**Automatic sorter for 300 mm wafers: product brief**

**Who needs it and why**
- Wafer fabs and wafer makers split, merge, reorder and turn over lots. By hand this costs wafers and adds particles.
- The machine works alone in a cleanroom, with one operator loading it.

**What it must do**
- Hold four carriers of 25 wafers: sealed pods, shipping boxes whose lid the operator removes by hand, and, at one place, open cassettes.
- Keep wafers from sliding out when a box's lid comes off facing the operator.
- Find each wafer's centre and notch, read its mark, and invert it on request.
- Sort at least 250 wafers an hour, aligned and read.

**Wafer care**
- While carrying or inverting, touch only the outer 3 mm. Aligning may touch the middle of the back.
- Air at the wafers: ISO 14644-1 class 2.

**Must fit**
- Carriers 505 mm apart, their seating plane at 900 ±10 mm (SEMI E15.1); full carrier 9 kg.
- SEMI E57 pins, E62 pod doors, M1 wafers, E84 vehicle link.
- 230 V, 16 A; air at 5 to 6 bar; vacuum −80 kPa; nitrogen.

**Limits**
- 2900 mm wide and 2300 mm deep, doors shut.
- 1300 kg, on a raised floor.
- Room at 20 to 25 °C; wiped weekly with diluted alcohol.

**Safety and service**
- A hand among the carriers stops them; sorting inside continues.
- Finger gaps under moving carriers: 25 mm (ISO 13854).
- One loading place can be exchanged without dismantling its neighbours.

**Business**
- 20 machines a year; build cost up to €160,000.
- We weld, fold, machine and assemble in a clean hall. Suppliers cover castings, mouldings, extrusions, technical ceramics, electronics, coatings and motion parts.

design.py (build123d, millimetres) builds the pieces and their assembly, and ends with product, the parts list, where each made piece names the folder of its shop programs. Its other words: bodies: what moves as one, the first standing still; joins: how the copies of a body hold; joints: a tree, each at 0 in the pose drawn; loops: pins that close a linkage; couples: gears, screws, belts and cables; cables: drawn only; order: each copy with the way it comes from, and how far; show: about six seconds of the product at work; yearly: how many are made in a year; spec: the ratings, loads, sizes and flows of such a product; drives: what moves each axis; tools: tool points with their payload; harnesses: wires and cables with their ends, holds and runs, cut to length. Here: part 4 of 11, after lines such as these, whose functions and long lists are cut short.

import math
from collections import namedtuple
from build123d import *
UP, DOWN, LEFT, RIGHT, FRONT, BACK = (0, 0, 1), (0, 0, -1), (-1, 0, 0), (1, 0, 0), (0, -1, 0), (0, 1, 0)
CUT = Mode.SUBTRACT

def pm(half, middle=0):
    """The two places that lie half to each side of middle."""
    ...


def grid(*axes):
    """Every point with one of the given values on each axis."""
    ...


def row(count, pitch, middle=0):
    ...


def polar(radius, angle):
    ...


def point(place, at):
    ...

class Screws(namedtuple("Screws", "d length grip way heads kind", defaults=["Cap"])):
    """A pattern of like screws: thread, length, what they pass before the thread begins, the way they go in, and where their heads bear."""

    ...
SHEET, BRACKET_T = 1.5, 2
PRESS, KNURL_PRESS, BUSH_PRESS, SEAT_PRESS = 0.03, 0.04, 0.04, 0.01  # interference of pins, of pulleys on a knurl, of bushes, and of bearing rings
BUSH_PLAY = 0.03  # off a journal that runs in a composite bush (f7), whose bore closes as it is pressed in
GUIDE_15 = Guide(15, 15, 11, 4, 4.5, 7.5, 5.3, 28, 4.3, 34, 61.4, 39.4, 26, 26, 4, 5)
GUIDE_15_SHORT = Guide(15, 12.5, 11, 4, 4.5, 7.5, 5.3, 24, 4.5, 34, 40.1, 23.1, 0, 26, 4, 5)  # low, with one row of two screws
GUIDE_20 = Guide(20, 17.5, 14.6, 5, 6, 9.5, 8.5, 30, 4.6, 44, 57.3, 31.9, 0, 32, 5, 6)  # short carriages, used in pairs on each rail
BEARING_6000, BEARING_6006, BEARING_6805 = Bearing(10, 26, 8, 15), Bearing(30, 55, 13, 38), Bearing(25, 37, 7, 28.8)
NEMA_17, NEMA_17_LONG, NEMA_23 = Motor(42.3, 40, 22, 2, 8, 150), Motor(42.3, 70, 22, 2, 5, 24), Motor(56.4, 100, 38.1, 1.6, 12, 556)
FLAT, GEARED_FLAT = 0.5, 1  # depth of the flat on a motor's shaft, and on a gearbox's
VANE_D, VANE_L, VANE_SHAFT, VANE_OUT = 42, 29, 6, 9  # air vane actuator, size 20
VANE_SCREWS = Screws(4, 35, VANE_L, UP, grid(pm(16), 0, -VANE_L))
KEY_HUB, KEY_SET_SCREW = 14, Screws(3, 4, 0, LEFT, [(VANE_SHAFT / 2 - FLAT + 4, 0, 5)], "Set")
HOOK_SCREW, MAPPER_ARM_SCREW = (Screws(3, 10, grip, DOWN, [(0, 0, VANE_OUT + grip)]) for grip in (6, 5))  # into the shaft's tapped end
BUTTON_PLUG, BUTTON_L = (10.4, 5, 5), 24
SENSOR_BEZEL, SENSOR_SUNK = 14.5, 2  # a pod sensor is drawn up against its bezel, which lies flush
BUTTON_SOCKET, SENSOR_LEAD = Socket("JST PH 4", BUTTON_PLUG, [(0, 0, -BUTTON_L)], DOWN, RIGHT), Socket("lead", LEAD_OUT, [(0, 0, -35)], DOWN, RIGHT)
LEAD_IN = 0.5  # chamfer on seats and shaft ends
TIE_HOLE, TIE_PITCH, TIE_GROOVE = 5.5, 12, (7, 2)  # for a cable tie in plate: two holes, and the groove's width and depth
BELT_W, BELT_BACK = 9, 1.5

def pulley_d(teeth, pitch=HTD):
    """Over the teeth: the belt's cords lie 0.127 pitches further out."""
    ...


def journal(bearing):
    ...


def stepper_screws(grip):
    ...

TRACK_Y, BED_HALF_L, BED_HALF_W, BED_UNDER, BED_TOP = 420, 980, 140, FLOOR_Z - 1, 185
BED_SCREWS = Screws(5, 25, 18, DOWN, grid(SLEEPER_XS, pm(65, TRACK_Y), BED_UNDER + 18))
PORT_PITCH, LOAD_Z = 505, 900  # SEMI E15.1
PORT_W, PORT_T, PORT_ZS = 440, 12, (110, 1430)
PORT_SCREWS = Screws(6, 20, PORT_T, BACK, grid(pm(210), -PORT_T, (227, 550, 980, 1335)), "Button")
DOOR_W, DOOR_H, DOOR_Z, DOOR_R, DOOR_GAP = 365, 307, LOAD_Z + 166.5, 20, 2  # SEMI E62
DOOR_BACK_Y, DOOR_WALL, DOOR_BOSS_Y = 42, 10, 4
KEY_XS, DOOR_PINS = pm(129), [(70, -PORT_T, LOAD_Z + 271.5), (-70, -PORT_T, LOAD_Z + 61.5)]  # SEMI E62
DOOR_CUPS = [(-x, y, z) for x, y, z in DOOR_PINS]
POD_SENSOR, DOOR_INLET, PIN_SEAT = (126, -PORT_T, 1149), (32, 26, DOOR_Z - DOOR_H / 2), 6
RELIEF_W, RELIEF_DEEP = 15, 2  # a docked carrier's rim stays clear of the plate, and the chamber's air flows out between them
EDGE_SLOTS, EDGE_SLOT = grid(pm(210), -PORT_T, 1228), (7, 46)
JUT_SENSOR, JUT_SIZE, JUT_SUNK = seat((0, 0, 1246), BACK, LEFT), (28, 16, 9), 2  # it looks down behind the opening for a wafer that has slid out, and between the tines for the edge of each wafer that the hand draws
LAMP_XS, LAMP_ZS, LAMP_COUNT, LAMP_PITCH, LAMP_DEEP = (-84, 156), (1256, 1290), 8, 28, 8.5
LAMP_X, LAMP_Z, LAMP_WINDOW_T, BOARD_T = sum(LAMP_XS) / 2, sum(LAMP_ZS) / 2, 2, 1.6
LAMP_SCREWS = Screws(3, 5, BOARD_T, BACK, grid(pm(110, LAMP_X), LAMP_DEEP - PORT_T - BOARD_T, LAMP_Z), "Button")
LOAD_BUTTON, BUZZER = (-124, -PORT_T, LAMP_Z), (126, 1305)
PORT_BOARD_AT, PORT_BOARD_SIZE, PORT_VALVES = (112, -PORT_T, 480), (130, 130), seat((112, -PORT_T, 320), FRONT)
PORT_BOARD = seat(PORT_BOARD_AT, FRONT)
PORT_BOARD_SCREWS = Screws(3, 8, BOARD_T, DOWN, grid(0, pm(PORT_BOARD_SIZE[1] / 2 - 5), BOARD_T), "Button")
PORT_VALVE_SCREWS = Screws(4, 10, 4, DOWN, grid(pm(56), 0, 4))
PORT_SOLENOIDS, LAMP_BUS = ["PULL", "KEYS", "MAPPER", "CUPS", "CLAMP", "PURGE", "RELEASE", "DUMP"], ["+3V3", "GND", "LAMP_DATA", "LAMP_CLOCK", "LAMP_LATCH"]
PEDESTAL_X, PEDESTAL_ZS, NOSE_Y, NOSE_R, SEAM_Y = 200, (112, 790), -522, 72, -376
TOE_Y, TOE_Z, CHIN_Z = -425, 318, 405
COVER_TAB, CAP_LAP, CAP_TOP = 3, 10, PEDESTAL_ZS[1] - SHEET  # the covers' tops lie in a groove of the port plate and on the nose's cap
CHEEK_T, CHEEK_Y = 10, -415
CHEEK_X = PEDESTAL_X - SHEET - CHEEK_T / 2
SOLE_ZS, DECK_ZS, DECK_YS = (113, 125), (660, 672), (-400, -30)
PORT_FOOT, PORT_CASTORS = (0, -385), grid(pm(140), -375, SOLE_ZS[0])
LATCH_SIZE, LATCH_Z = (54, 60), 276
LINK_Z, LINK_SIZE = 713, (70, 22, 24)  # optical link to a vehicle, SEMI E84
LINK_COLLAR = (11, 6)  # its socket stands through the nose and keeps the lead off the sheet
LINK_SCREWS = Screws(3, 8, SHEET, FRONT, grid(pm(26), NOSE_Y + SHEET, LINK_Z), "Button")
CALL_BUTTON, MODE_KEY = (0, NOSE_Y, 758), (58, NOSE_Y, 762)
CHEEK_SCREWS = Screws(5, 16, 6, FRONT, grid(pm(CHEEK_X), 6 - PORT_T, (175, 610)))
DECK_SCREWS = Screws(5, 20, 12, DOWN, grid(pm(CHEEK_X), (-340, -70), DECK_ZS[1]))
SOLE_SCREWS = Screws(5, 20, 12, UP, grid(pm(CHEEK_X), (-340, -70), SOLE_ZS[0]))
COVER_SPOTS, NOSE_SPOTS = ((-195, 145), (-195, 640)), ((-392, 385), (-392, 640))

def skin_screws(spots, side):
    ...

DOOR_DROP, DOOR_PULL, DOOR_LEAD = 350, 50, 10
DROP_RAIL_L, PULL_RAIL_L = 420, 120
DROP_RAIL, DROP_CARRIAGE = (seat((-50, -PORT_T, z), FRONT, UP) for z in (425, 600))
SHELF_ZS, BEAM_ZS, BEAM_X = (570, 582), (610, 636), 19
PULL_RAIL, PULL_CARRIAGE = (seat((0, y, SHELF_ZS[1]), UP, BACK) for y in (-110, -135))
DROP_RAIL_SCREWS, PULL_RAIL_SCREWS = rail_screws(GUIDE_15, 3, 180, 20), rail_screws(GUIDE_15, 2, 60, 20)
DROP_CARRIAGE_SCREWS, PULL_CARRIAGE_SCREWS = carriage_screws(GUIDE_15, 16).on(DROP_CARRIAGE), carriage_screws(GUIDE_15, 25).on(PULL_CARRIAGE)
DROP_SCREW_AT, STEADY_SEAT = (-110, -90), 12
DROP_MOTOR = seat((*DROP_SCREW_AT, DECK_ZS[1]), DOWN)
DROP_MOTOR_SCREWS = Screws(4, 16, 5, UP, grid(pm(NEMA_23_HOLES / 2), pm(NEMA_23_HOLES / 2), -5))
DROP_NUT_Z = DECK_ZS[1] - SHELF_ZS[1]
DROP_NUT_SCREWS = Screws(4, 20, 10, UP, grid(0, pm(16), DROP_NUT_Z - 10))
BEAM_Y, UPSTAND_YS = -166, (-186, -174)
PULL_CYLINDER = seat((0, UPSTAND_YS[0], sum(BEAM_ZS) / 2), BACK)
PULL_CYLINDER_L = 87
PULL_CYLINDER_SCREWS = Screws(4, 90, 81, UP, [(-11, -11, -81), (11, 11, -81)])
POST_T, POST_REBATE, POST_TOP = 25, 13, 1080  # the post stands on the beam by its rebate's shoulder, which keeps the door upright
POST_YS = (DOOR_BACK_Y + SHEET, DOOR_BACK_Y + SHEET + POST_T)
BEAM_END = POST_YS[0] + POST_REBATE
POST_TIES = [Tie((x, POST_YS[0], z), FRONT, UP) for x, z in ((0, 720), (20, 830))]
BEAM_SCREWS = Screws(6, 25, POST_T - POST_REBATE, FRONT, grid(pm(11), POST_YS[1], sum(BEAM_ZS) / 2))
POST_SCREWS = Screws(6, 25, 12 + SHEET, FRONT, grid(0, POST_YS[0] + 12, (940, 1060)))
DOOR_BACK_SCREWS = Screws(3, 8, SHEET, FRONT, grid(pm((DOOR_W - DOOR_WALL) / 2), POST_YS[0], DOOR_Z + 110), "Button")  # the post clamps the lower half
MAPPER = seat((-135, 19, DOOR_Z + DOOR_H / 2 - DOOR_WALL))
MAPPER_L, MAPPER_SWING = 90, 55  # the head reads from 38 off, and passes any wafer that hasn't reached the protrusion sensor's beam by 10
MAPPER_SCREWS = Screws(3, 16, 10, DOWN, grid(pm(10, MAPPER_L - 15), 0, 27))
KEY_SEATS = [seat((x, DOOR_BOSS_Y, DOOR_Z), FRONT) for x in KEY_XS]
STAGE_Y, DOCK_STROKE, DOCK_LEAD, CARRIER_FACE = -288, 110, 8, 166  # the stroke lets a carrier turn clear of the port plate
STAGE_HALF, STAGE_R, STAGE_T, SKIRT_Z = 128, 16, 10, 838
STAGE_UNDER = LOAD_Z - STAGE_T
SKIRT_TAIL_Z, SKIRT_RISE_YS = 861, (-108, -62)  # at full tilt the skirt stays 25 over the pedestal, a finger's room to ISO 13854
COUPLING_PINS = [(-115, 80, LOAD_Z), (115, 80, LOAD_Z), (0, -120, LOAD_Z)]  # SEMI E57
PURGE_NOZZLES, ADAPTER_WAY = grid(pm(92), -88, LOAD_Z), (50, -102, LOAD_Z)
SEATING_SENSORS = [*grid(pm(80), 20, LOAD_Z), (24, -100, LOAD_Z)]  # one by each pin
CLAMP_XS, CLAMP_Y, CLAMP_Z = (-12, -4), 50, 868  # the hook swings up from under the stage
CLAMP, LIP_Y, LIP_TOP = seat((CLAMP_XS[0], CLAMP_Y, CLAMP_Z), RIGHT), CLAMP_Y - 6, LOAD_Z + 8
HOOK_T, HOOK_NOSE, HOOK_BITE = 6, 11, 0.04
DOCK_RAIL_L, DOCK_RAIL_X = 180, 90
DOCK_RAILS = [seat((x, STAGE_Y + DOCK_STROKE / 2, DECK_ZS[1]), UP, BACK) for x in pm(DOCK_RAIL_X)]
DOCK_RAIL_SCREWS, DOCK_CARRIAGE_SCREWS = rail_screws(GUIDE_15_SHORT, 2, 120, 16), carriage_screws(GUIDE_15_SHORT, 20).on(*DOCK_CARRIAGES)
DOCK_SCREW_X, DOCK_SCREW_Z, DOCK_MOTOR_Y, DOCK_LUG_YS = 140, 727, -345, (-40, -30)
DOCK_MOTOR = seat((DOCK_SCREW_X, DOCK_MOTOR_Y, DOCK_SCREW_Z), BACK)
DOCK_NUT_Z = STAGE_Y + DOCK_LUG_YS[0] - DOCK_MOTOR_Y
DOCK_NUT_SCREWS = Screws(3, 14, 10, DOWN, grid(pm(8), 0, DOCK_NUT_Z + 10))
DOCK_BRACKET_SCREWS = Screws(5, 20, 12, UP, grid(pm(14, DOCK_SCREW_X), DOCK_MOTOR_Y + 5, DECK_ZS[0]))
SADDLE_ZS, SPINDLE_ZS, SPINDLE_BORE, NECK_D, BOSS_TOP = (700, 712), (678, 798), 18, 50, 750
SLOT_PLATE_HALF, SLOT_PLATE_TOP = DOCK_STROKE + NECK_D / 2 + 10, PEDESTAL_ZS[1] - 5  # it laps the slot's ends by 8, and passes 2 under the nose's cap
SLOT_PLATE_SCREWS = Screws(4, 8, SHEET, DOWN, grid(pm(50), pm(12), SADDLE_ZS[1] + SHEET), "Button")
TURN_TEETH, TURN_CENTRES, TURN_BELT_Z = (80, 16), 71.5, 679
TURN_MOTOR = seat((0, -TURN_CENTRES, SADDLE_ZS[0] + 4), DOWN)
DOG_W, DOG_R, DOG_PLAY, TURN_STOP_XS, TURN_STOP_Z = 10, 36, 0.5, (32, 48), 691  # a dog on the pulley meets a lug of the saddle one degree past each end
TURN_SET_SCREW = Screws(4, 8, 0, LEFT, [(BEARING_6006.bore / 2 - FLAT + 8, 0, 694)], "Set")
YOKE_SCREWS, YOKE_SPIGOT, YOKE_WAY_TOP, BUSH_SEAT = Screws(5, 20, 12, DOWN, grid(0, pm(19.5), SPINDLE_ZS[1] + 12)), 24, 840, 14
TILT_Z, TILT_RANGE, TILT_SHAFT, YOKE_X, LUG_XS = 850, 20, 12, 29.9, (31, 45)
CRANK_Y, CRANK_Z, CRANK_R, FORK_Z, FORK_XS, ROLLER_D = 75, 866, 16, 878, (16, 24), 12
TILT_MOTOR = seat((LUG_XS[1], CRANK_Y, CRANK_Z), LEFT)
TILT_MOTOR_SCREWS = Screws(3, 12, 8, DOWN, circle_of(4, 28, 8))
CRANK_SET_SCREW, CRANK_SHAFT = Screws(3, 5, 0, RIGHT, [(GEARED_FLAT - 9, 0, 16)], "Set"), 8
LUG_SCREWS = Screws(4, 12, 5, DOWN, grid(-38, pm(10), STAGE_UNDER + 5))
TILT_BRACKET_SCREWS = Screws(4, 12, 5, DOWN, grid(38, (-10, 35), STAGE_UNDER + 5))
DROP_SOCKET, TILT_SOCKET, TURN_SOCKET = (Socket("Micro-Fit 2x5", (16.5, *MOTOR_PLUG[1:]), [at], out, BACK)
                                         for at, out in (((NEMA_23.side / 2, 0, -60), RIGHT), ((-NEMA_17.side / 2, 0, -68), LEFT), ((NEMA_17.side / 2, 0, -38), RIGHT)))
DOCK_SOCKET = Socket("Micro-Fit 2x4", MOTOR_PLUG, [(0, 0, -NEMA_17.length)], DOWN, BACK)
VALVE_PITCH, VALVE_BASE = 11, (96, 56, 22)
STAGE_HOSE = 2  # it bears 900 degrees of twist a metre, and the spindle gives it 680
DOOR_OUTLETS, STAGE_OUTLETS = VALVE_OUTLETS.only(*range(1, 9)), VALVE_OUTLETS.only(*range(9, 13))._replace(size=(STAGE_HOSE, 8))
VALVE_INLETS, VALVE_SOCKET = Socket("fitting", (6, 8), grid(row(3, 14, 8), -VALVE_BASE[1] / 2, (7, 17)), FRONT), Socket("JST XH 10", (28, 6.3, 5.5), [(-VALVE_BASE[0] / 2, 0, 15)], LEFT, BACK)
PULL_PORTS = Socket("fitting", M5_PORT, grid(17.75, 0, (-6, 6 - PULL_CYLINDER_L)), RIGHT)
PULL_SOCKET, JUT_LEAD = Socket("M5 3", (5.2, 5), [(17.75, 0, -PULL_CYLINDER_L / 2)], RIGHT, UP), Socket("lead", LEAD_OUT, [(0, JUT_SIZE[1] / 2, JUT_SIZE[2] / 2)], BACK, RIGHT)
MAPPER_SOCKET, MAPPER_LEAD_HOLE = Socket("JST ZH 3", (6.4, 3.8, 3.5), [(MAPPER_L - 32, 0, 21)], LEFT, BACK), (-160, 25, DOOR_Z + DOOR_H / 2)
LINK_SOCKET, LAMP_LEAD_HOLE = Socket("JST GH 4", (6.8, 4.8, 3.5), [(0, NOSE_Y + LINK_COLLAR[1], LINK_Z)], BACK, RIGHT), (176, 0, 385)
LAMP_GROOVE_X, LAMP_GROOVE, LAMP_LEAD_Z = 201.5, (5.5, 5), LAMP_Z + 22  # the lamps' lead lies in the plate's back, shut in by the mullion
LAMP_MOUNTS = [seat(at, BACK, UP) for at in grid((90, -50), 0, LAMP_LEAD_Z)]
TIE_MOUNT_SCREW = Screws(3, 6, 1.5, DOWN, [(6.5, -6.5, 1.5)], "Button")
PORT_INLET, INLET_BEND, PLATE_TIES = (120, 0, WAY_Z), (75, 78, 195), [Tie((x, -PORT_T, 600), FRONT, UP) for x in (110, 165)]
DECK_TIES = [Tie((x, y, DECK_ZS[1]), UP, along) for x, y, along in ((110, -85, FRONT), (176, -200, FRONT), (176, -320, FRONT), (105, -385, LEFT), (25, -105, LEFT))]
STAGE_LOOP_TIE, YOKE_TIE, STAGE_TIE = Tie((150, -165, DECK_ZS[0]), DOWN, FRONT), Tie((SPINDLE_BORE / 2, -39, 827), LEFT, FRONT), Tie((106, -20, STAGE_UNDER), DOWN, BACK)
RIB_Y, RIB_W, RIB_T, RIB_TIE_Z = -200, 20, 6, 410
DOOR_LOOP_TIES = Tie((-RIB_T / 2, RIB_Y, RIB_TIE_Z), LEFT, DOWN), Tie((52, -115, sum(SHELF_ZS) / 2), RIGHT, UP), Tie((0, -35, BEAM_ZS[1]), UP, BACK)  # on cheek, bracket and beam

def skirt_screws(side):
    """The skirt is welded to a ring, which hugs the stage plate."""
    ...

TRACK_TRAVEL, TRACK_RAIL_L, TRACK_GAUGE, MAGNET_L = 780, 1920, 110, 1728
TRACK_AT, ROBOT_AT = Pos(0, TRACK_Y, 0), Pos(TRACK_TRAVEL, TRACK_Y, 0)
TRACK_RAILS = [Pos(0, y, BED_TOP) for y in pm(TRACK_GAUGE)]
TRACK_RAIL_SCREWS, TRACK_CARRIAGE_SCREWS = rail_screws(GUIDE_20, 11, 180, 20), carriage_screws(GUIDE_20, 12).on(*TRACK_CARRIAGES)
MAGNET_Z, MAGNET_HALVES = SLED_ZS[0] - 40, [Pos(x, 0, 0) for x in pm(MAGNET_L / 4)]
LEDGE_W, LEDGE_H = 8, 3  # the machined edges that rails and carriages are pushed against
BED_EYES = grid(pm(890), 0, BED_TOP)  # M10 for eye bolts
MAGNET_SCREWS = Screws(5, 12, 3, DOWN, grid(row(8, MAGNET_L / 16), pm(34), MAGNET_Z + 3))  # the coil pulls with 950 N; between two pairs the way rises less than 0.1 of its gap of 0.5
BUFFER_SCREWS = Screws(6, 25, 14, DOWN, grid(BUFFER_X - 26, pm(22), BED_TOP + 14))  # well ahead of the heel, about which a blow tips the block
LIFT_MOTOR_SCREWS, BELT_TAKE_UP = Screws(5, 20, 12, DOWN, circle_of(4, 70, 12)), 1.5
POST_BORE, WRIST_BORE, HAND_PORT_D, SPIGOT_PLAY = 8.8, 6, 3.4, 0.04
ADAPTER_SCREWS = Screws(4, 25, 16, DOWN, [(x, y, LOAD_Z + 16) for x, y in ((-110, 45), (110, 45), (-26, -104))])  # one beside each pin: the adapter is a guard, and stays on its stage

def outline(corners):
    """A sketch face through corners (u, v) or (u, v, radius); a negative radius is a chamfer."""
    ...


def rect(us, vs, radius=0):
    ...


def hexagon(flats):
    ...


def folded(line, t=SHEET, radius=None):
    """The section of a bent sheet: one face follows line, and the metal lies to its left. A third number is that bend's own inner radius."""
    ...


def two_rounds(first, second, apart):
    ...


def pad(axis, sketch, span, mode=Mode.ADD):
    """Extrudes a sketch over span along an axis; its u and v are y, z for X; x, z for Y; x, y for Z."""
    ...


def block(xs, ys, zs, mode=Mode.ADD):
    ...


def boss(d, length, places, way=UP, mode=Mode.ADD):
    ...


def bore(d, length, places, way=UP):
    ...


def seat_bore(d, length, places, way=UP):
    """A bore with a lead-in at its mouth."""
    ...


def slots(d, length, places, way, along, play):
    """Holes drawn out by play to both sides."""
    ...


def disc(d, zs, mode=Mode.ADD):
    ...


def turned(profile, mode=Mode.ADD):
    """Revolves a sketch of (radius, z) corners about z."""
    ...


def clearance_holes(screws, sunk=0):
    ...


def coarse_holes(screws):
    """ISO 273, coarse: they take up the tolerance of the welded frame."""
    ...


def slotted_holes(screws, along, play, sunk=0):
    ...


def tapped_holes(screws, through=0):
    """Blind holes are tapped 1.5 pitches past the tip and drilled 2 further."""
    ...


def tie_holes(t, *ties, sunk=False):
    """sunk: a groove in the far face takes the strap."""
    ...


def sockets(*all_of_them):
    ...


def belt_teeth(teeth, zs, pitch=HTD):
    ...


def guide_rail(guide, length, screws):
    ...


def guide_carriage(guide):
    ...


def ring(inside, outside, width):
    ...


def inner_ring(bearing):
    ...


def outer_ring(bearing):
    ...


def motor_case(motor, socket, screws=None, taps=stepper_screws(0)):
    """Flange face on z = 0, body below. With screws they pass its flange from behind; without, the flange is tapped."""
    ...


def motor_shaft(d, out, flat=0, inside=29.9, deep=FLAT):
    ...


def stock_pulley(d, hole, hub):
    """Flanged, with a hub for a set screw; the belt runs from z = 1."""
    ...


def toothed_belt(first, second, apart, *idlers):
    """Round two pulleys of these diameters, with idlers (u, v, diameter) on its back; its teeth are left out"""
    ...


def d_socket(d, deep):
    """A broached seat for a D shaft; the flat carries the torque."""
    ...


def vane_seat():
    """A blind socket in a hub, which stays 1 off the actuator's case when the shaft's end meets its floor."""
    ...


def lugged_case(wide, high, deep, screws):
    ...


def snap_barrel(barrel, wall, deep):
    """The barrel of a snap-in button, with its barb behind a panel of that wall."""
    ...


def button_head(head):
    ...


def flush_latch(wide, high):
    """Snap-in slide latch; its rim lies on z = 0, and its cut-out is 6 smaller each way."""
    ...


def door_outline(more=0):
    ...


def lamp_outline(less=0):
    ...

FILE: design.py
def make_port_plate():
    with BuildPart() as plate:
        block(pm(PORT_W / 2), (-PORT_T, 0), PORT_ZS)
        pad("Y", door_outline(DOOR_GAP), (-PORT_T, 0), CUT)
        pad("Y", door_outline(DOOR_GAP + RELIEF_W), pm(RELIEF_DEEP, -PORT_T), CUT)
        block(pm(PORT_W / 2), pm(COVER_TAB, -PORT_T), (PEDESTAL_ZS[1] - SHEET, PEDESTAL_ZS[1] + SHEET), CUT)  # it carries the pedestal's top
        pad("Y", rect(pm(JUT_SIZE[0] / 2 + 0.1), pm(JUT_SIZE[1] / 2 + 0.1, JUT_SENSOR.position.Z), 4), (-JUT_SUNK, 0), CUT)
        pad("Y", rect(pm(BEAM_X + 4), (BEAM_ZS[0] - DOOR_DROP - 8, BEAM_ZS[1] + 22), 7), (-PORT_T, 0), CUT)  # the way of the door's beam and hoses
        pad("Y", lamp_outline(4), (-PORT_T, LAMP_DEEP - PORT_T), CUT)
        pad("Y", rect(pm(11, BUZZER[0]), pm(3.5, BUZZER[1]), 3.5), (-PORT_T, -4), CUT)
        pad("Y", rect(pm(104, LAMP_X), pm(13, LAMP_Z), 5), (-PORT_T, LAMP_DEEP + 1 - PORT_T), CUT)  # under the lamp board's tracks
        bore(22, PORT_T, [(LAMP_X, 0, LAMP_Z)], FRONT)  # the lamp board's plug
        bore(16, PORT_T, [LOAD_BUTTON], BACK)
        slots(EDGE_SLOT[0], RELIEF_DEEP, EDGE_SLOTS, BACK, UP, (EDGE_SLOT[1] - EDGE_SLOT[0]) / 2)
        slots(40, PORT_T, [PORT_INLET], FRONT, UP, 15)  # cables, and hoses that turn up to the valves
        bore(14, PORT_T, [LAMP_LEAD_HOLE], FRONT)
        (start, _, low), (wide, deep) = LAMP_LEAD_HOLE, LAMP_GROOVE
        pad("Y", folded([(start, low), (LAMP_GROOVE_X + wide / 2, low + 30), (LAMP_GROOVE_X + wide / 2, LAMP_LEAD_Z + wide / 2), (start, LAMP_LEAD_Z + wide / 2)], wide, 12), (-deep, 0), CUT)
        slots(wide, deep, [(start, 0, LAMP_LEAD_Z)], FRONT, RIGHT, 6)
        tapped_holes(TIE_MOUNT_SCREW.on(*LAMP_MOUNTS))
        tie_holes(PORT_T, *PLATE_TIES)
        (x, _, z), (wide, high) = PORT_BOARD_AT, PORT_BOARD_SIZE
        pad("Y", rect(pm(wide / 2 + 6, x), pm(high / 2 - 10, z), 5), (-PORT_T, 5 - PORT_T), CUT)  # under the board's solder side
        tapped_holes(PORT_BOARD_SCREWS.on(PORT_BOARD))
        tapped_holes(PORT_VALVE_SCREWS.on(PORT_VALVES))
        tapped_holes(LAMP_SCREWS, PORT_T)
        tapped_holes(DROP_RAIL_SCREWS.on(DROP_RAIL), PORT_T)
        coarse_holes(PORT_SCREWS)
        clearance_holes(CHEEK_SCREWS, 6)
    return plate.part


def make_protrusion_sensor():
    wide, high, proud = JUT_SIZE
    with BuildPart() as sensor:
        pad("Z", rect(pm(wide / 2), pm(high / 2), 4), (-JUT_SUNK, proud))
        bore(5, 1, grid(pm(4), -high / 2, proud / 2), BACK)
        sockets(JUT_LEAD)
    return sensor.part


def make_lamp_board():
    with BuildPart() as board:
        pad("Z", rect(pm(115), pm(12), 4.5), (0, BOARD_T))
        bore(3.2, BOARD_T, [(x - LAMP_X, 0, 0) for x, _, _ in LAMP_SCREWS.heads])
    return board.part


def make_port_board():
    with BuildPart() as board:
        pad("Z", rect(*(pm(side / 2) for side in PORT_BOARD_SIZE), 3), (0, BOARD_T))
        bore(3.2, BOARD_T, PORT_BOARD_SCREWS.heads, DOWN)
    return board.part


def make_port_valves():
    with BuildPart() as manifold:
        lugged_case(*VALVE_BASE, PORT_VALVE_SCREWS)
        with Locations(*grid(row(len(PORT_SOLENOIDS), VALVE_PITCH), 0, 36)):
            Box(10, 52, 28)
        sockets(DOOR_OUTLETS, STAGE_OUTLETS, VALVE_INLETS, VALVE_SOCKET)
    return manifold.part


def make_lamp_window():
    with BuildPart() as window:
        pad("Y", lamp_outline(), (-PORT_T - LAMP_WINDOW_T, -PORT_T))
        bore(8, LAMP_WINDOW_T, grid(row(LAMP_COUNT, LAMP_PITCH, LAMP_X), -PORT_T, LAMP_Z), FRONT)
    return window.part


def make_load_button():
    with BuildPart() as button:
        button_head(24)
        disc(16, (-BUTTON_L, 0))
        sockets(BUTTON_SOCKET)
    return button.part


def make_port_door():
    with BuildPart() as door:
        pad("Y", door_outline(), (-PORT_T, DOOR_BACK_Y))
        first, *others = door_outline(-DOOR_WALL)
        rib = [(-12, first[1], 10), (-12, POST_TOP, 10), (12, POST_TOP, 10), (12, first[1], 10)]  # for the post
        pad("Y", [first, *rib, *others], (-4, DOOR_BACK_Y), CUT)
        bore(18, DOOR_WALL, [DOOR_INLET])  # hoses and leads
        bore(8, DOOR_WALL + 1, [MAPPER_LEAD_HOLE], DOWN)
        boss(VANE_D + 2, 8, grid(KEY_XS, DOOR_BOSS_Y, DOOR_Z), FRONT)
        bore(KEY_HUB + 0.25, 16, grid(KEY_XS, DOOR_BOSS_Y, DOOR_Z), FRONT)
        bore(12.2, DOOR_WALL, [point(MAPPER, (0, 0, 0))])
        seat_bore(PIN_SEAT, 8, DOOR_PINS, BACK)
        bore(24, 3, DOOR_CUPS, BACK)
        bore(5, 8, DOOR_CUPS, BACK)
        bore(12, 8, [POD_SENSOR], BACK)
        bore(SENSOR_BEZEL + 0.5, SENSOR_SUNK, [POD_SENSOR], BACK)
        tapped_holes(VANE_SCREWS.on(*KEY_SEATS))
        tapped_holes(VANE_SCREWS.on(MAPPER), DOOR_WALL)
        tapped_holes(POST_SCREWS)
        tapped_holes(DOOR_BACK_SCREWS)
    return door.part


def make_door_back():
    with BuildPart() as back:
        pad("Y", door_outline(), (DOOR_BACK_Y, POST_YS[0]))
        clearance_holes(DOOR_BACK_SCREWS)
        clearance_holes(POST_SCREWS)
    return back.part


def make_latch_key():
    """A T head on a hub for a vane actuator's shaft; stem 5 and head 13 x 4 to SEMI E62."""
    hub, stem = DOOR_BOSS_Y + PORT_T, DOOR_BOSS_Y + PORT_T + 6
    with BuildPart() as key:
        disc(KEY_HUB, (1, hub))
        disc(5, (hub, stem))
        turned([(0, stem), (6.5, stem), (6.5, stem + 3, -LEAD_IN), (0, stem + 3)])
        for x in pm(5):
            block(pm(3, x), pm(7), (stem, stem + 3), CUT)
        vane_seat()
        bore(KEY_SET_SCREW.d, KEY_HUB / 2, [(0, 0, KEY_SET_SCREW.heads[0][2])], RIGHT)
    return key.part


def make_clamp_hook():
    """Open, it lies wholly under the stage, so that a carrier finds its pins freely. Its nose comes down on the lip as a ramp, and its shank stays off the lip's edge."""
    throat, tip, zs = LIP_TOP - CLAMP_Z - HOOK_BITE, LIP_TOP - CLAMP_Z + 5, pm(HOOK_T / 2, -CLAMP_XS[0])
    with BuildPart() as hook:
        pad("Z", [(-7, -7, 6), (tip, -7, 3), (tip, HOOK_NOSE, 3), (throat, HOOK_NOSE, 1), (throat, 0, 1.6), (7, 7, 10), (-7, 7, 6)], zs)
        disc(12, (1, zs[0]))
        vane_seat()
        clearance_holes(HOOK_SCREW)
    return hook.part


def make_door_pin():
    with BuildPart() as pin:
        turned([(0, -8), (2.5, -8), ((PIN_SEAT + PRESS) / 2, -7), ((PIN_SEAT + PRESS) / 2, 0), (4.5, 0), (4.5, 11, 3), (0, 11)])
    return pin.part


def make_door_cup():
    """Its lip stands proud of the door, and the carrier's lid flattens it."""
    with BuildPart() as cup:
        turned([(0.9, -18), (1.2, -18), (1.7, -15), (1.35, -15), (1.35, -10), (2.5, -10), (2.5, -3), (7, -3), (11, 1), (9.5, 1), (6, -1.5), (0.9, -1.5)])
    return cup.part


def make_pod_sensor():
    with BuildPart() as sensor:
        disc(12, (SENSOR_LEAD.mouths[0][2], 0))
        disc(SENSOR_BEZEL, (-SENSOR_SUNK, 0))
        bore(1.5, 1.5, grid(pm(5.5), 0, 0), DOWN)  # for a pin spanner
        sockets(SENSOR_LEAD)
    return sensor.part


def make_mapper_arm():
    with BuildPart() as arm:
        pad("Z", rect((-9, MAPPER_L), pm(9), 6), (11, 17))
        disc(12, (1, 11))
        vane_seat()
        clearance_holes(MAPPER_ARM_SCREW, 3)
        tapped_holes(MAPPER_SCREWS, 6)
    return arm.part


def make_mapping_sensor():
    with BuildPart() as sensor:
        pad("Z", rect((MAPPER_L - 32, MAPPER_L + 2), pm(11), 2), (17, 27))
        clearance_holes(MAPPER_SCREWS)
        bore(4, 1, grid(MAPPER_L + 2, pm(5), 22), LEFT)
        sockets(MAPPER_SOCKET)
    return sensor.part


def make_door_post():
    with BuildPart() as post:
        pad("Y", [(-BEAM_X, BEAM_ZS[0]), (BEAM_X, BEAM_ZS[0]), (35, 680, 40), (35, POST_TOP, 10), (-35, POST_TOP, 10), (-35, 680, 40)], POST_YS)
        block(pm(35), (POST_YS[0], BEAM_END), BEAM_ZS, CUT)
        tie_holes(POST_T, *POST_TIES)
        clearance_holes(BEAM_SCREWS)
        clearance_holes(POST_SCREWS, POST_T)
    return post.part


def make_door_beam():
    with BuildPart() as beam:
        block(pm(BEAM_X), (BEAM_Y, BEAM_END), BEAM_ZS)
        clearance_holes(PULL_CARRIAGE_SCREWS, 5)
        tapped_holes(BEAM_SCREWS)
        tapped_holes(Screws(8, 12, 0, BACK, [(0, BEAM_Y, sum(BEAM_ZS) / 2)]))  # for the piston rod
    return beam.part

def make_door_bracket():
    back, (x, y, z) = -PORT_T - GUIDE_15.top, DOOR_LOOP_TIES[1].at
    lug = [(22, y - 10, 11), (x, y - 10, 3), (x, y + 10, 3), (22, y + 10, 11)]  # for a tie
    with BuildPart() as bracket:
        pad("Z", [(-130, back, 5), (-130, -120, 10), (-22, UPSTAND_YS[0]), (22, UPSTAND_YS[0]), *lug, (22, back)], SHELF_ZS)
        bore(TIE_HOLE, 20, [(x - 8, y - 10, z)], BACK)
        block((-75, -25), (back - 12, back), (SHELF_ZS[0], 630))
        block(pm(22), UPSTAND_YS, (SHELF_ZS[0], 643))
        clearance_holes(DROP_CARRIAGE_SCREWS)
        tapped_holes(PULL_RAIL_SCREWS.on(PULL_RAIL), 12)
        tapped_holes(PULL_CYLINDER_SCREWS.on(PULL_CYLINDER), 12)
        tapped_holes(DROP_NUT_SCREWS.on(DROP_MOTOR), 12)
        bore(12, 12, [point(PULL_CYLINDER, (0, 0, 0))], BACK)
        bore(24.2, 12, [(*DROP_SCREW_AT, SHELF_ZS[0])])
    return bracket.part


def make_drop_rail():
    return guide_rail(GUIDE_15, DROP_RAIL_L, DROP_RAIL_SCREWS)


def make_pull_rail():
    return guide_rail(GUIDE_15, PULL_RAIL_L, PULL_RAIL_SCREWS)


def make_dock_rail():
    return guide_rail(GUIDE_15_SHORT, DOCK_RAIL_L, DOCK_RAIL_SCREWS)


def make_drop_carriage():
    return guide_carriage(GUIDE_15)


def make_pull_carriage():
    return guide_carriage(GUIDE_15)


def make_dock_carriage():
    return guide_carriage(GUIDE_15_SHORT)


def make_drop_motor():
    return motor_case(NEMA_23, DROP_SOCKET, screws=DROP_MOTOR_SCREWS)


def make_drop_screw():
    with BuildPart() as screw:
        disc(NEMA_23.shaft, (-29.9, NEMA_23.out - 14))
        disc(7.95, (0, NEMA_23.out))
    return screw.part


def make_drop_nut():
    with BuildPart() as nut:
        disc(24, (DROP_NUT_Z, DROP_NUT_Z + 30))
        pad("Z", rect(pm(14), pm(21), 9), (DROP_NUT_Z - 10, DROP_NUT_Z))
        disc(NEMA_23.shaft + 0.1, pm(30, DROP_NUT_Z), CUT)
        clearance_holes(DROP_NUT_SCREWS)
    return nut.part


def make_steady_bush():
    return ring(8, STEADY_SEAT + BUSH_PRESS, 12)


def make_pull_cylinder():
    with BuildPart() as barrel:
        pad("Z", rect(pm(17.75), pm(17.75), 4), (-PULL_CYLINDER_L, 0))
        disc(10.1, (-75, 0), CUT)
        clearance_holes(PULL_CYLINDER_SCREWS, 6)
        sockets(PULL_PORTS, PULL_SOCKET)
    return barrel.part


def make_pull_rod():
    out = BEAM_Y - UPSTAND_YS[0]
    with BuildPart() as rod:
        disc(10, (-75, out))
        disc(8, (out, out + 12))
    return rod.part


# ---- Load port: pedestal
def make_cheek():
    with BuildPart() as cheek:
        block(pm(CHEEK_T / 2), (CHEEK_Y, -PORT_T), (SOLE_ZS[1], DECK_ZS[0]))
        for ys in ((CHEEK_Y + 45, RIB_Y - RIB_W / 2), (RIB_Y + RIB_W / 2, -PORT_T - 45)):
            pad("X", rect(ys, (SOLE_ZS[1] + 45, DECK_ZS[0] - 45), 40), pm(CHEEK_T / 2), CUT)
        for side in (-1, 1):  # a tie passes behind the rib
            block((side * RIB_T / 2, side * CHEEK_T), pm(RIB_W, RIB_Y), pm(100, RIB_TIE_Z), CUT)
        for screws in (CHEEK_SCREWS, DECK_SCREWS, SOLE_SCREWS):
            tapped_holes(screws.on(Pos(CHEEK_X, 0, 0)))
        bore(4, CHEEK_T, [(-CHEEK_T / 2, y, z) for y, z in COVER_SPOTS + NOSE_SPOTS], RIGHT)
    return cheek.part


def make_port_deck():
    with BuildPart() as deck:
        block(pm(PEDESTAL_X - SHEET), DECK_YS, DECK_ZS)
        pad("Z", rect((-25, 70), (STAGE_Y - 25, STAGE_Y + DOCK_STROKE + 25), 20), DECK_ZS, CUT)  # the stage's leads hang through
        tie_holes(12, *DECK_TIES, STAGE_LOOP_TIE)
        bore(NEMA_23.pilot + 0.1, 12, [(*DROP_SCREW_AT, DECK_ZS[0])])
        tapped_holes(DROP_MOTOR_SCREWS.on(DROP_MOTOR), 12)
        tapped_holes(DOCK_RAIL_SCREWS.on(*DOCK_RAILS), 12)
        clearance_holes(DECK_SCREWS)
        clearance_holes(DOCK_BRACKET_SCREWS)
    return deck.part


def make_port_sole():
    with BuildPart() as sole:
        block(pm(PEDESTAL_X - SHEET), (CHEEK_Y, -PORT_T), SOLE_ZS)
        pad("Z", rect((-70, 160), (-325, -50), 30), SOLE_ZS, CUT)  # air leaves downward
        seat_bore(STEADY_SEAT, 12, [(*DROP_SCREW_AT, SOLE_ZS[0])])
        bore(12, 12, [(*PORT_FOOT, SOLE_ZS[0])])  # M12
        bore(10, 12, PORT_CASTORS)
        clearance_holes(SOLE_SCREWS)
    return sole.part


def make_port_foot():
    with BuildPart() as foot:
        turned([(0, 0), (20, 0), (20, 5), (9, 14), (9, 24), (6, 24), (6, 140), (0, 140)])
        pad("Z", hexagon(18), (SOLE_ZS[0] - 6, SOLE_ZS[0]))  # the lock nut is one with the stud
    return foot.part


def castor(wheel, wide, high, stem, stem_l):
    """Swivel castor that hangs from its stem's shoulder on z = 0."""
    trail, axle = 0.3 * wheel, wheel / 2 - high
    with BuildPart() as part:
        disc(stem, (0, stem_l))
        disc(wide + 16, (-9, 0))
        for xs in ((-wide / 2 - 4, -wide / 2 - 1), (wide / 2 + 1, wide / 2 + 4)):
            pad("X", [(-9, -8), (9, -8), (trail + 9, axle - 7, 5), (trail - 7, axle - 7, 5)], xs)
        boss(8, wide + 10, [(-wide / 2 - 5, trail, axle)], RIGHT)
        boss(wheel, wide, [(-wide / 2, trail, axle)], RIGHT)
    return part.part


def make_port_castor():
    return castor(38, 16, 50, 10, 11)


def make_right_pedestal_cover():
    """Half of the cover: with the nose off it comes away sideways and forward, under the stage. The seam on top is"""
    (low, top), rear = PEDESTAL_ZS, -PORT_T - 0.5
    with BuildPart() as cover:
        pad("Y", folded([(PEDESTAL_X, low), (PEDESTAL_X, top), (0.25, top)]), (SEAM_Y + 0.5, rear))
        block((0.25, PEDESTAL_X - CAP_LAP), (rear, rear + COVER_TAB), (top - SHEET, top))
        reach = NECK_D / 2 + 2
        pad("Z", rect(pm(reach), (STAGE_Y - reach, STAGE_Y + DOCK_STROKE + reach), reach), (top - SHEET, top), CUT)
        clearance_holes(skin_screws(COVER_SPOTS, 1))
    return cover.part


def make_left_pedestal_cover():
    with BuildPart() as cover:
        mirror(make_right_pedestal_cover(), Plane.YZ)
    return cover.part


def nose_plan(less=0):
    x, y, r = PEDESTAL_X - less, NOSE_Y + less, NOSE_R - less
    return [(-x, SEAM_Y - 0.5), (-x, y, r), (x, y, r), (x, SEAM_Y - 0.5)]


def chin_height(y):
    return TOE_Z + (CHIN_Z - TOE_Z) * (y - TOE_Y) / (NOSE_Y - TOE_Y)


def make_pedestal_nose():
    low, top, tangent = PEDESTAL_ZS[0], CAP_TOP - SHEET, NOSE_Y + NOSE_R
    with BuildPart() as nose:
        pad("Z", folded([c[:2] for c in nose_plan()], radius=NOSE_R - SHEET), (low, top))
        pad("X", [(TOE_Y, low), (TOE_Y, TOE_Z), (tangent, chin_height(tangent)), (NOSE_Y, chin_height(tangent)), (NOSE_Y, low)], pm(PEDESTAL_X), CUT)
        block(pm(PEDESTAL_X - NOSE_R), (NOSE_Y, tangent), (low, CHIN_Z), CUT)
        for side in (-1, 1):  # round the corners the edge climbs with the chin and stays square to the sheet
            sections = []
            for angle in range(0, 91, 15):
                u, v = polar(1, -angle)
                across = Plane((side * (PEDESTAL_X - NOSE_R), tangent, 0), x_dir=(side * u, v, 0), z_dir=(v, -side * u, 0))
                sections.append(outline(rect(pm(6, NOSE_R), (TOE_Z, chin_height(tangent + NOSE_R * v)))).moved(across.location))
            loft(sections, ruled=True, mode=CUT)
            clearance_holes(skin_screws(NOSE_SPOTS, side))
        bore(16, SHEET, [CALL_BUTTON, MODE_KEY], BACK)
        bore(LINK_COLLAR[0] + 1, SHEET, [(0, NOSE_Y, LINK_Z)], BACK)
        clearance_holes(LINK_SCREWS)
    return nose.part


def make_nose_cap():
    with BuildPart() as cap:
        pad("Z", nose_plan(), (CAP_TOP - SHEET, CAP_TOP))
        pad("Z", rect(pm(PEDESTAL_X - CAP_LAP), pm(CAP_LAP, SEAM_Y), 4), (CAP_TOP - SHEET, CAP_TOP))
    return cap.part


def make_kick_plate():
    half, corner = PEDESTAL_X - SHEET, NOSE_R - SHEET
    slope = Vector(0, NOSE_Y - TOE_Y, CHIN_Z - TOE_Z).normalized()
    chin = Plane((0, TOE_Y, TOE_Z), x_dir=LEFT, z_dir=Vector(LEFT).cross(slope))
    with BuildPart() as plate:
        pad("X", folded([(NOSE_Y + SHEET, chin_height(NOSE_Y + SHEET)), (TOE_Y, TOE_Z), (TOE_Y, PEDESTAL_ZS[0])]), pm(half))
        start = (NOSE_Y + NOSE_R - TOE_Y) / slope.Y
        with BuildSketch(chin):  # the chin's corners follow the nose
            with Locations(*grid(pm(half), start + NOSE_R, 0)):
                Rectangle(2 * corner, 2 * NOSE_R)
            with Locations(*grid(pm(half - corner), start, 0)):
                Ellipse(corner, -corner / slope.Y, mode=CUT)
        extrude(amount=2 * SHEET, both=True, mode=CUT)
        block(pm(LATCH_SIZE[0] / 2 - 3), (TOE_Y, TOE_Y + SHEET), pm(LATCH_SIZE[1] / 2 - 3, LATCH_Z), CUT)
    return plate.part


def make_nose_latch():
    return flush_latch(*LATCH_SIZE)


def make_optical_link():
    wide, deep, high = LINK_SIZE
    with BuildPart() as link:
        pad("Y", rect(pm(wide / 2), pm(high / 2, LINK_Z), 2), (NOSE_Y - deep, NOSE_Y))
        pad("Y", rect(pm(wide / 2 - 8), pm(5, LINK_Z), 2), pm(0.5, NOSE_Y - deep), CUT)
        boss(*LINK_COLLAR, [(0, NOSE_Y, LINK_Z)], BACK)
        tapped_holes(LINK_SCREWS, 8)
        sockets(LINK_SOCKET)
    return link.part


def make_link_visor():
    wide, deep, high = LINK_SIZE
    with BuildPart() as visor:
        pad("Z", [(-wide / 2 - 3, NOSE_Y), (-wide / 2 - 3, NOSE_Y - deep - 4, 4), (wide / 2 + 3, NOSE_Y - deep - 4, 4), (wide / 2 + 3, NOSE_Y)], (LINK_Z + high / 2 + 3, LINK_Z + high / 2 + 3 + SHEET))
    return visor.part


def make_call_button():
    with BuildPart() as button:
        button_head(22)
        snap_barrel(16, SHEET, BUTTON_L)
        sockets(BUTTON_SOCKET)
    return button.part


def make_mode_key():
    with BuildPart() as key:
        pad("Z", rect(pm(13), pm(16), 2), (0, 7))
        snap_barrel(16, SHEET, BUTTON_L)
        sockets(BUTTON_SOCKET)
    return key.part


# ---- Load port: dock, turn and tilt
def make_dock_motor():
    return motor_case(NEMA_17, DOCK_SOCKET)


def make_dock_screw():
    return motor_shaft(NEMA_17.shaft, NEMA_17.out)


def make_dock_nut():
    with BuildPart() as nut:
        disc(10.2, (DOCK_NUT_Z - 5, DOCK_NUT_Z + 10))
        disc(22, (DOCK_NUT_Z - 4, DOCK_NUT_Z))
        disc(NEMA_17.shaft + 0.1, pm(10, DOCK_NUT_Z), CUT)
        tapped_holes(DOCK_NUT_SCREWS, 4)
    return nut.part


def make_dock_bracket():
    with BuildPart() as bracket:
        block(pm(23, DOCK_SCREW_X), (DOCK_MOTOR_Y, DOCK_MOTOR_Y + 10), (DECK_ZS[1], DOCK_SCREW_Z + 23))
        bore(NEMA_17.pilot + 0.1, 10, [point(DOCK_MOTOR, (0, 0, 0))], BACK)
        clearance_holes(stepper_screws(6).on(DOCK_MOTOR), 4)
        tapped_holes(DOCK_BRACKET_SCREWS)
    return bracket.part


def make_dock_saddle():
    low, top = SADDLE_ZS
    front, bearing = DOCK_LUG_YS[0], BEARING_6006
    with BuildPart() as saddle:
        pad("Z", [(-110, front, 5), (-26, front, 12), (-26, -TURN_CENTRES - 26, 5), (26, -TURN_CENTRES - 26, 5), (26, front, 12), (DOCK_SCREW_X + 12, front), (DOCK_SCREW_X + 12, -20), (110, 38, 5), (-110, 38, 5)], SADDLE_ZS)
        disc(70, (top, BOSS_TOP))
        for x in pm(DOCK_RAIL_X):
            pad("Z", rect(pm(18, x), pm(14), 3), (DECK_ZS[1] + GUIDE_15_SHORT.top, low))
        for side in (-1, 1):  # end stops of the turn
            block([side * x for x in TURN_STOP_XS], (DOG_W / 2 + DOG_PLAY, 18), (TURN_STOP_Z, low))
        block(pm(12, DOCK_SCREW_X), DOCK_LUG_YS, (top, DOCK_SCREW_Z + 12))
        disc(bearing.outside - 5, (low, BOSS_TOP), CUT)
        for z, way in ((low, UP), (BOSS_TOP, DOWN)):
            seat_bore(bearing.outside - SEAT_PRESS, bearing.width, [(0, 0, z)], way)
        pad("Z", rect(pm(22), pm(22 + BELT_TAKE_UP, -TURN_CENTRES), 6.5), (low + 4, top), CUT)
        slots(NEMA_17.pilot + 0.1, 4, [(0, -TURN_CENTRES, low)], UP, BACK, BELT_TAKE_UP)
        bore(10.4, 10, [(DOCK_SCREW_X, front, DOCK_SCREW_Z)], BACK)
        slotted_holes(stepper_screws(4).on(TURN_MOTOR), BACK, BELT_TAKE_UP)
        clearance_holes(DOCK_NUT_SCREWS.on(Pos(0, -STAGE_Y, 0) * DOCK_MOTOR))
        clearance_holes(DOCK_CARRIAGE_SCREWS)
        tapped_holes(SLOT_PLATE_SCREWS)
    return saddle.part


def make_turn_bearing_inner():
    return inner_ring(BEARING_6006)


def make_turn_bearing_outer():
    return outer_ring(BEARING_6006)


def make_turn_spindle():
    (low, top), r, hole, spigot = SPINDLE_ZS, journal(BEARING_6006) / 2, SPINDLE_BORE / 2, (YOKE_SPIGOT - SPIGOT_PLAY) / 2
    with BuildPart() as spindle:
        turned([(hole, low, 2.5), (r - 1, low), (r, low + 1), (r, BOSS_TOP), (r + 3, BOSS_TOP), (r + 3, BOSS_TOP + 2), (NECK_D / 2, BOSS_TOP + 2), (NECK_D / 2, top),
                (spigot, top), (spigot, top + 3, -LEAD_IN), (hole, top + 3, -LEAD_IN)])  # the bore's mouth is rounded for the leads
        block((BEARING_6006.bore / 2 - FLAT, r), pm(6), (low, SADDLE_ZS[0] - 2), CUT)
        tapped_holes(YOKE_SCREWS)
    return spindle.part


def make_turn_pulley():
    low, r = TURN_BELT_Z - 1, journal(BEARING_6006) / 2
    with BuildPart() as pulley:
        disc(pulley_d(TURN_TEETH[0]), (low, low + BELT_W + 2))
        with BuildSketch(Plane.XY.offset(low)):  # hub and dog
            Circle(23)
            Rectangle(DOG_R, DOG_W, align=(Align.MAX, Align.CENTER))
            fillet(vertices().group_by(Axis.X)[1], 4.5)
        extrude(amount=SADDLE_ZS[0] - 2 - low)
        disc(2 * r + 6, (low, SADDLE_ZS[0]))
        seat_bore(2 * r + 0.02, SADDLE_ZS[0] - low, [(0, 0, SADDLE_ZS[0])], DOWN)
        belt_teeth(TURN_TEETH[0], (low, low + BELT_W + 2))
        bore(4, 24, [(0, 0, TURN_SET_SCREW.heads[0][2])], RIGHT)
    return pulley.part


def make_turn_motor():
    return motor_case(NEMA_17_LONG, TURN_SOCKET)


def make_turn_motor_shaft():
    return motor_shaft(NEMA_17_LONG.shaft, NEMA_17_LONG.out, 18)


def make_turn_pinion():
    return stock_pulley(pulley_d(TURN_TEETH[1]), NEMA_17_LONG.shaft, 14)


def make_turn_belt():
    return toothed_belt(*map(pulley_d, TURN_TEETH), TURN_CENTRES)


def make_slot_plate():
    """It travels with the saddle and shuts the slot in the pedestal's top from below, so that a finger gets no more than 5 deep beside the spindle's neck."""
    half, side, foot, leg, low, top = SLOT_PLATE_HALF, 40, 58, 20, SADDLE_ZS[1] + SHEET, SLOT_PLATE_TOP
    with BuildPart() as plate:
        pad("Y", folded([(foot, low), (side, low), (side, top), (-side, top), (-side, low), (-foot, low)]), pm(half))
        for ys in ((-half, -leg), (leg, half)):  # beyond the legs only stiffening lips remain
            block(pm(foot + 1), ys, (SADDLE_ZS[1], top - 10), CUT)
        bore(NECK_D + 2, SHEET, [(0, 0, top - SHEET)])
        clearance_holes(SLOT_PLATE_SCREWS)
    return plate.part


def make_tilt_yoke():
    low, foot, top = SPINDLE_ZS[1], SPINDLE_ZS[1] + YOKE_SCREWS.grip, TILT_Z + 11
    with BuildPart() as yoke:
        disc(68, (low, foot))
        pad("X", [(14.5, low), (14.5, foot), (11, foot, 3.5), (11, top), (-11, top, 8), (-11, foot, 3.5), (-14.5, foot), (-14.5, low)], pm(YOKE_X))
        pad("X", [(0, foot + 8), (11, foot + 8), (11, TILT_Z - 18, 10), (93, FORK_Z - 14, 3), (93, STAGE_UNDER), (55, STAGE_UNDER), (14, top, 10), (0, top)], FORK_XS)  # its top is the level stop
        pad("X", rect((66, 110), pm(ROLLER_D / 2 + 0.02, FORK_Z), 4), FORK_XS, CUT)
        x, y, z = YOKE_TIE.at
        lug = [(y - 6, foot), (y + 9, foot), (y + 9, low), (y + 14.5, low), (y + 14.5, foot), (y + 11, foot, 3.5), (y + 11, z + TIE_PITCH, 3), (y - 6, z + TIE_PITCH, 3)]
        pad("X", lug, (x, x + 6))  # the bundle is tied to its side
        tie_holes(6, YOKE_TIE)
        seat_bore(TILT_SHAFT - PRESS, 2 * YOKE_X, [(-YOKE_X, 0, TILT_Z)], RIGHT)
        seat_bore(YOKE_SPIGOT, 4, [(0, 0, low)])
        disc(SPINDLE_BORE, (low, YOKE_WAY_TOP), CUT)
        pad("Y", rect(pm(SPINDLE_BORE / 2), (foot + 2, YOKE_WAY_TOP), 4.5), (-15, 0), CUT)  # leads and hoses leave the spindle here
        clearance_holes(YOKE_SCREWS)
    return yoke.part


def make_tilt_shaft():
    """Its middle is pressed into the yoke; its journals pass the yoke's bore and run in the bushes."""
    with BuildPart() as shaft:
        disc(TILT_SHAFT - BUSH_PLAY, pm(LUG_XS[1]))
        chamfer(shaft.edges().filter_by(GeomType.CIRCLE), 0.8)
        disc(TILT_SHAFT, pm(YOKE_X))
    return shaft.part


def make_tilt_bush():
    r = (BUSH_SEAT + BUSH_PRESS) / 2
    with BuildPart() as bush:
        turned([(TILT_SHAFT / 2 + 0.02, -1), (10, -1), (10, 0), (r, 0), (r, 11), (TILT_SHAFT / 2 + 0.02, 11)])
    return bush.part


def make_tilt_lug():
    """Its cranked arm carries the clamp."""
    under, crank = CLAMP_Z - 10, (16, 26)
    with BuildPart() as lug:
        pad("X", [(-16, TILT_Z - 12, 10), (16, TILT_Z - 12, 10), (16, under, 7), (crank[1], under), (crank[1], STAGE_UNDER), (-16, STAGE_UNDER)], [-x for x in LUG_XS])
        block((-LUG_XS[1], CLAMP_XS[1]), crank, (under, STAGE_UNDER))
        block(CLAMP_XS, (crank[0], CLAMP_Y + 23), (under, STAGE_UNDER))
        seat_bore(BUSH_SEAT, LUG_XS[1], [(-LUG_XS[0], 0, TILT_Z)], LEFT)
        bore(12.2, CLAMP_XS[1] - CLAMP_XS[0], [CLAMP.position], RIGHT)
        tapped_holes(VANE_SCREWS.on(CLAMP), CLAMP_XS[1] - CLAMP_XS[0])
        tapped_holes(LUG_SCREWS)
    return lug.part


def make_tilt_bracket():
    with BuildPart() as bracket:
        pad("X", [(-16, TILT_Z - 12, 10), (CRANK_Y + 22, TILT_Z - 12, 10), (CRANK_Y + 22, STAGE_UNDER), (-16, STAGE_UNDER)], LUG_XS)
        block((LUG_XS[0], LUG_XS[1] - 8), pm(28, CRANK_Y), (SKIRT_Z, STAGE_UNDER), CUT)
        seat_bore(BUSH_SEAT, LUG_XS[1], [(LUG_XS[0], 0, TILT_Z)], RIGHT)
        bore(22.1, LUG_XS[1], [(0, CRANK_Y, CRANK_Z)], RIGHT)
        clearance_holes(TILT_MOTOR_SCREWS.on(TILT_MOTOR))
        tapped_holes(TILT_BRACKET_SCREWS)
    return bracket.part


def make_tilt_motor():
    with BuildPart() as motor:
        block(pm(NEMA_17.side / 2), pm(NEMA_17.side / 2), (-80, -35))
        chamfer(motor.edges().filter_by(Axis.Z), 4.5)
        disc(36, (-35, 0))
        disc(22, (0, 2))
        disc(8.1, (-30, 2), CUT)
        tapped_holes(TILT_MOTOR_SCREWS, 5)
        sockets(TILT_SOCKET)
    return motor.part


def make_tilt_motor_shaft():
    return motor_shaft(CRANK_SHAFT, 20, 12, deep=GEARED_FLAT)


def crank_socket():
    return d_socket(CRANK_SHAFT, GEARED_FLAT).rotate(Axis.Z, 180)


def make_tilt_crank():
    with BuildPart() as crank:
        pad("Z", two_rounds(9, 6, CRANK_R), (12, 20))
        pad("Z", crank_socket(), (12, 20), CUT)
        bore(4, 8, [(CRANK_R, 0, 12)])
        bore(3, 9, [(0, 0, 16)], LEFT)
    return crank.part


def make_cam_roller():
    with BuildPart() as roller:
        turned([(0, -7), (2, -7), (2, 0), (3.5, 0), (3.5, 1), (ROLLER_D / 2, 1), (ROLLER_D / 2, 9), (0, 9)])
    return roller.part


def make_stage_plate():
    with BuildPart() as plate:
        pad("Z", rect(pm(STAGE_HALF), pm(STAGE_HALF), STAGE_R), (STAGE_UNDER, LOAD_Z))
        seat_bore(PIN_SEAT, STAGE_T, COUPLING_PINS, DOWN)
        bore(10, STAGE_T, PURGE_NOZZLES, DOWN)
        bore(12, STAGE_T, SEATING_SENSORS, DOWN)
        bore(SENSOR_BEZEL + 0.5, SENSOR_SUNK, SEATING_SENSORS, DOWN)
        slots(HOOK_T + 3, STAGE_T, [(0, CLAMP_Y + 18, STAGE_UNDER)], UP, BACK, 24)
        tie_holes(STAGE_T, STAGE_TIE, sunk=True)
        bore(14, STAGE_T, [ADAPTER_WAY], DOWN)  # for an adapter's lead and screws
        tapped_holes(ADAPTER_SCREWS, STAGE_T)
        clearance_holes(LUG_SCREWS, 5)
        clearance_holes(TILT_BRACKET_SCREWS, 5)
        for side in (-1, 1):
            tapped_holes(skirt_screws(side))
    return plate.part


def make_stage_skirt():
    out = STAGE_HALF + SHEET
    with BuildPart() as skirt:
        pad("Z", folded([(-out, -0.25), (-out, -out), (out, -out), (out, out), (-out, out), (-out, 0.25)], radius=STAGE_R), (SKIRT_Z, LOAD_Z))
        pad("X", [(-out, SKIRT_Z), (SKIRT_RISE_YS[1], SKIRT_Z), (SKIRT_RISE_YS[0], SKIRT_TAIL_Z), (-out, SKIRT_TAIL_Z)], pm(out), CUT)
        for side in (-1, 1):
            clearance_holes(skirt_screws(side))
    return skirt.part


def make_coupling_pin():
    """SEMI E57: 12 across and 13 high, with flanks of R 15 that bear at 45 degrees."""
    with BuildPart() as pin:
        with BuildSketch(Plane.XZ):
            with BuildLine():
                Polyline((1.5, 13), (0, 13), (0, -STAGE_T), (2.5, -STAGE_T), ((PIN_SEAT + PRESS) / 2, 1 - STAGE_T), ((PIN_SEAT + PRESS) / 2, 0), (6, 0), (6, 2.3))
                RadiusArc((6, 2.3), (1.5, 13), -15)
            make_face()
            fillet(vertices().sort_by_distance((PIN_SEAT / 2, 0))[0], LEAD_IN)
        revolve(axis=Axis.Z)
    return pin.part


def make_purge_nozzle():
    with BuildPart() as nozzle:
        turned([(STAGE_HOSE / 2, -22), (3, -22), (3, -STAGE_T), (5, -STAGE_T), (5, 0), (11, 0), (11, 1.5), (8, 3), (STAGE_HOSE / 2, 3)])
    return nozzle.part


# ---- Track
def magnet_recess():
    return rect(pm(MAGNET_L / 2 + 12), pm(42), 10)


def make_track_bed():
    """The front rail lies against the ledge; the rear one is set parallel to it."""
    with BuildPart() as bed:
        block(pm(BED_HALF_L), pm(BED_HALF_W), (BED_UNDER, BED_TOP))
        block(pm(BED_HALF_L), (-BED_HALF_W, -TRACK_GAUGE - GUIDE_20.width / 2), (BED_TOP, BED_TOP + LEDGE_H))
        pad("Z", magnet_recess(), (MAGNET_Z, BED_TOP), CUT)
        bore(10, BED_TOP - BED_UNDER, BED_EYES, DOWN)
        clearance_holes(BED_SCREWS.on(TRACK_AT.inverse()), BED_TOP - BED_UNDER - BED_SCREWS.grip)
        tapped_holes(TRACK_RAIL_SCREWS.on(*TRACK_RAILS))
        tapped_holes(MAGNET_SCREWS.on(*MAGNET_HALVES), MAGNET_Z - BED_UNDER)
        tapped_holes(BUFFER_SCREWS.on(Location(), Rot(0, 0, 180)))
    return bed.part


def make_track_rail():
    return guide_rail(GUIDE_20, TRACK_RAIL_L, TRACK_RAIL_SCREWS)


def make_track_carriage():
    return guide_carriage(GUIDE_20)
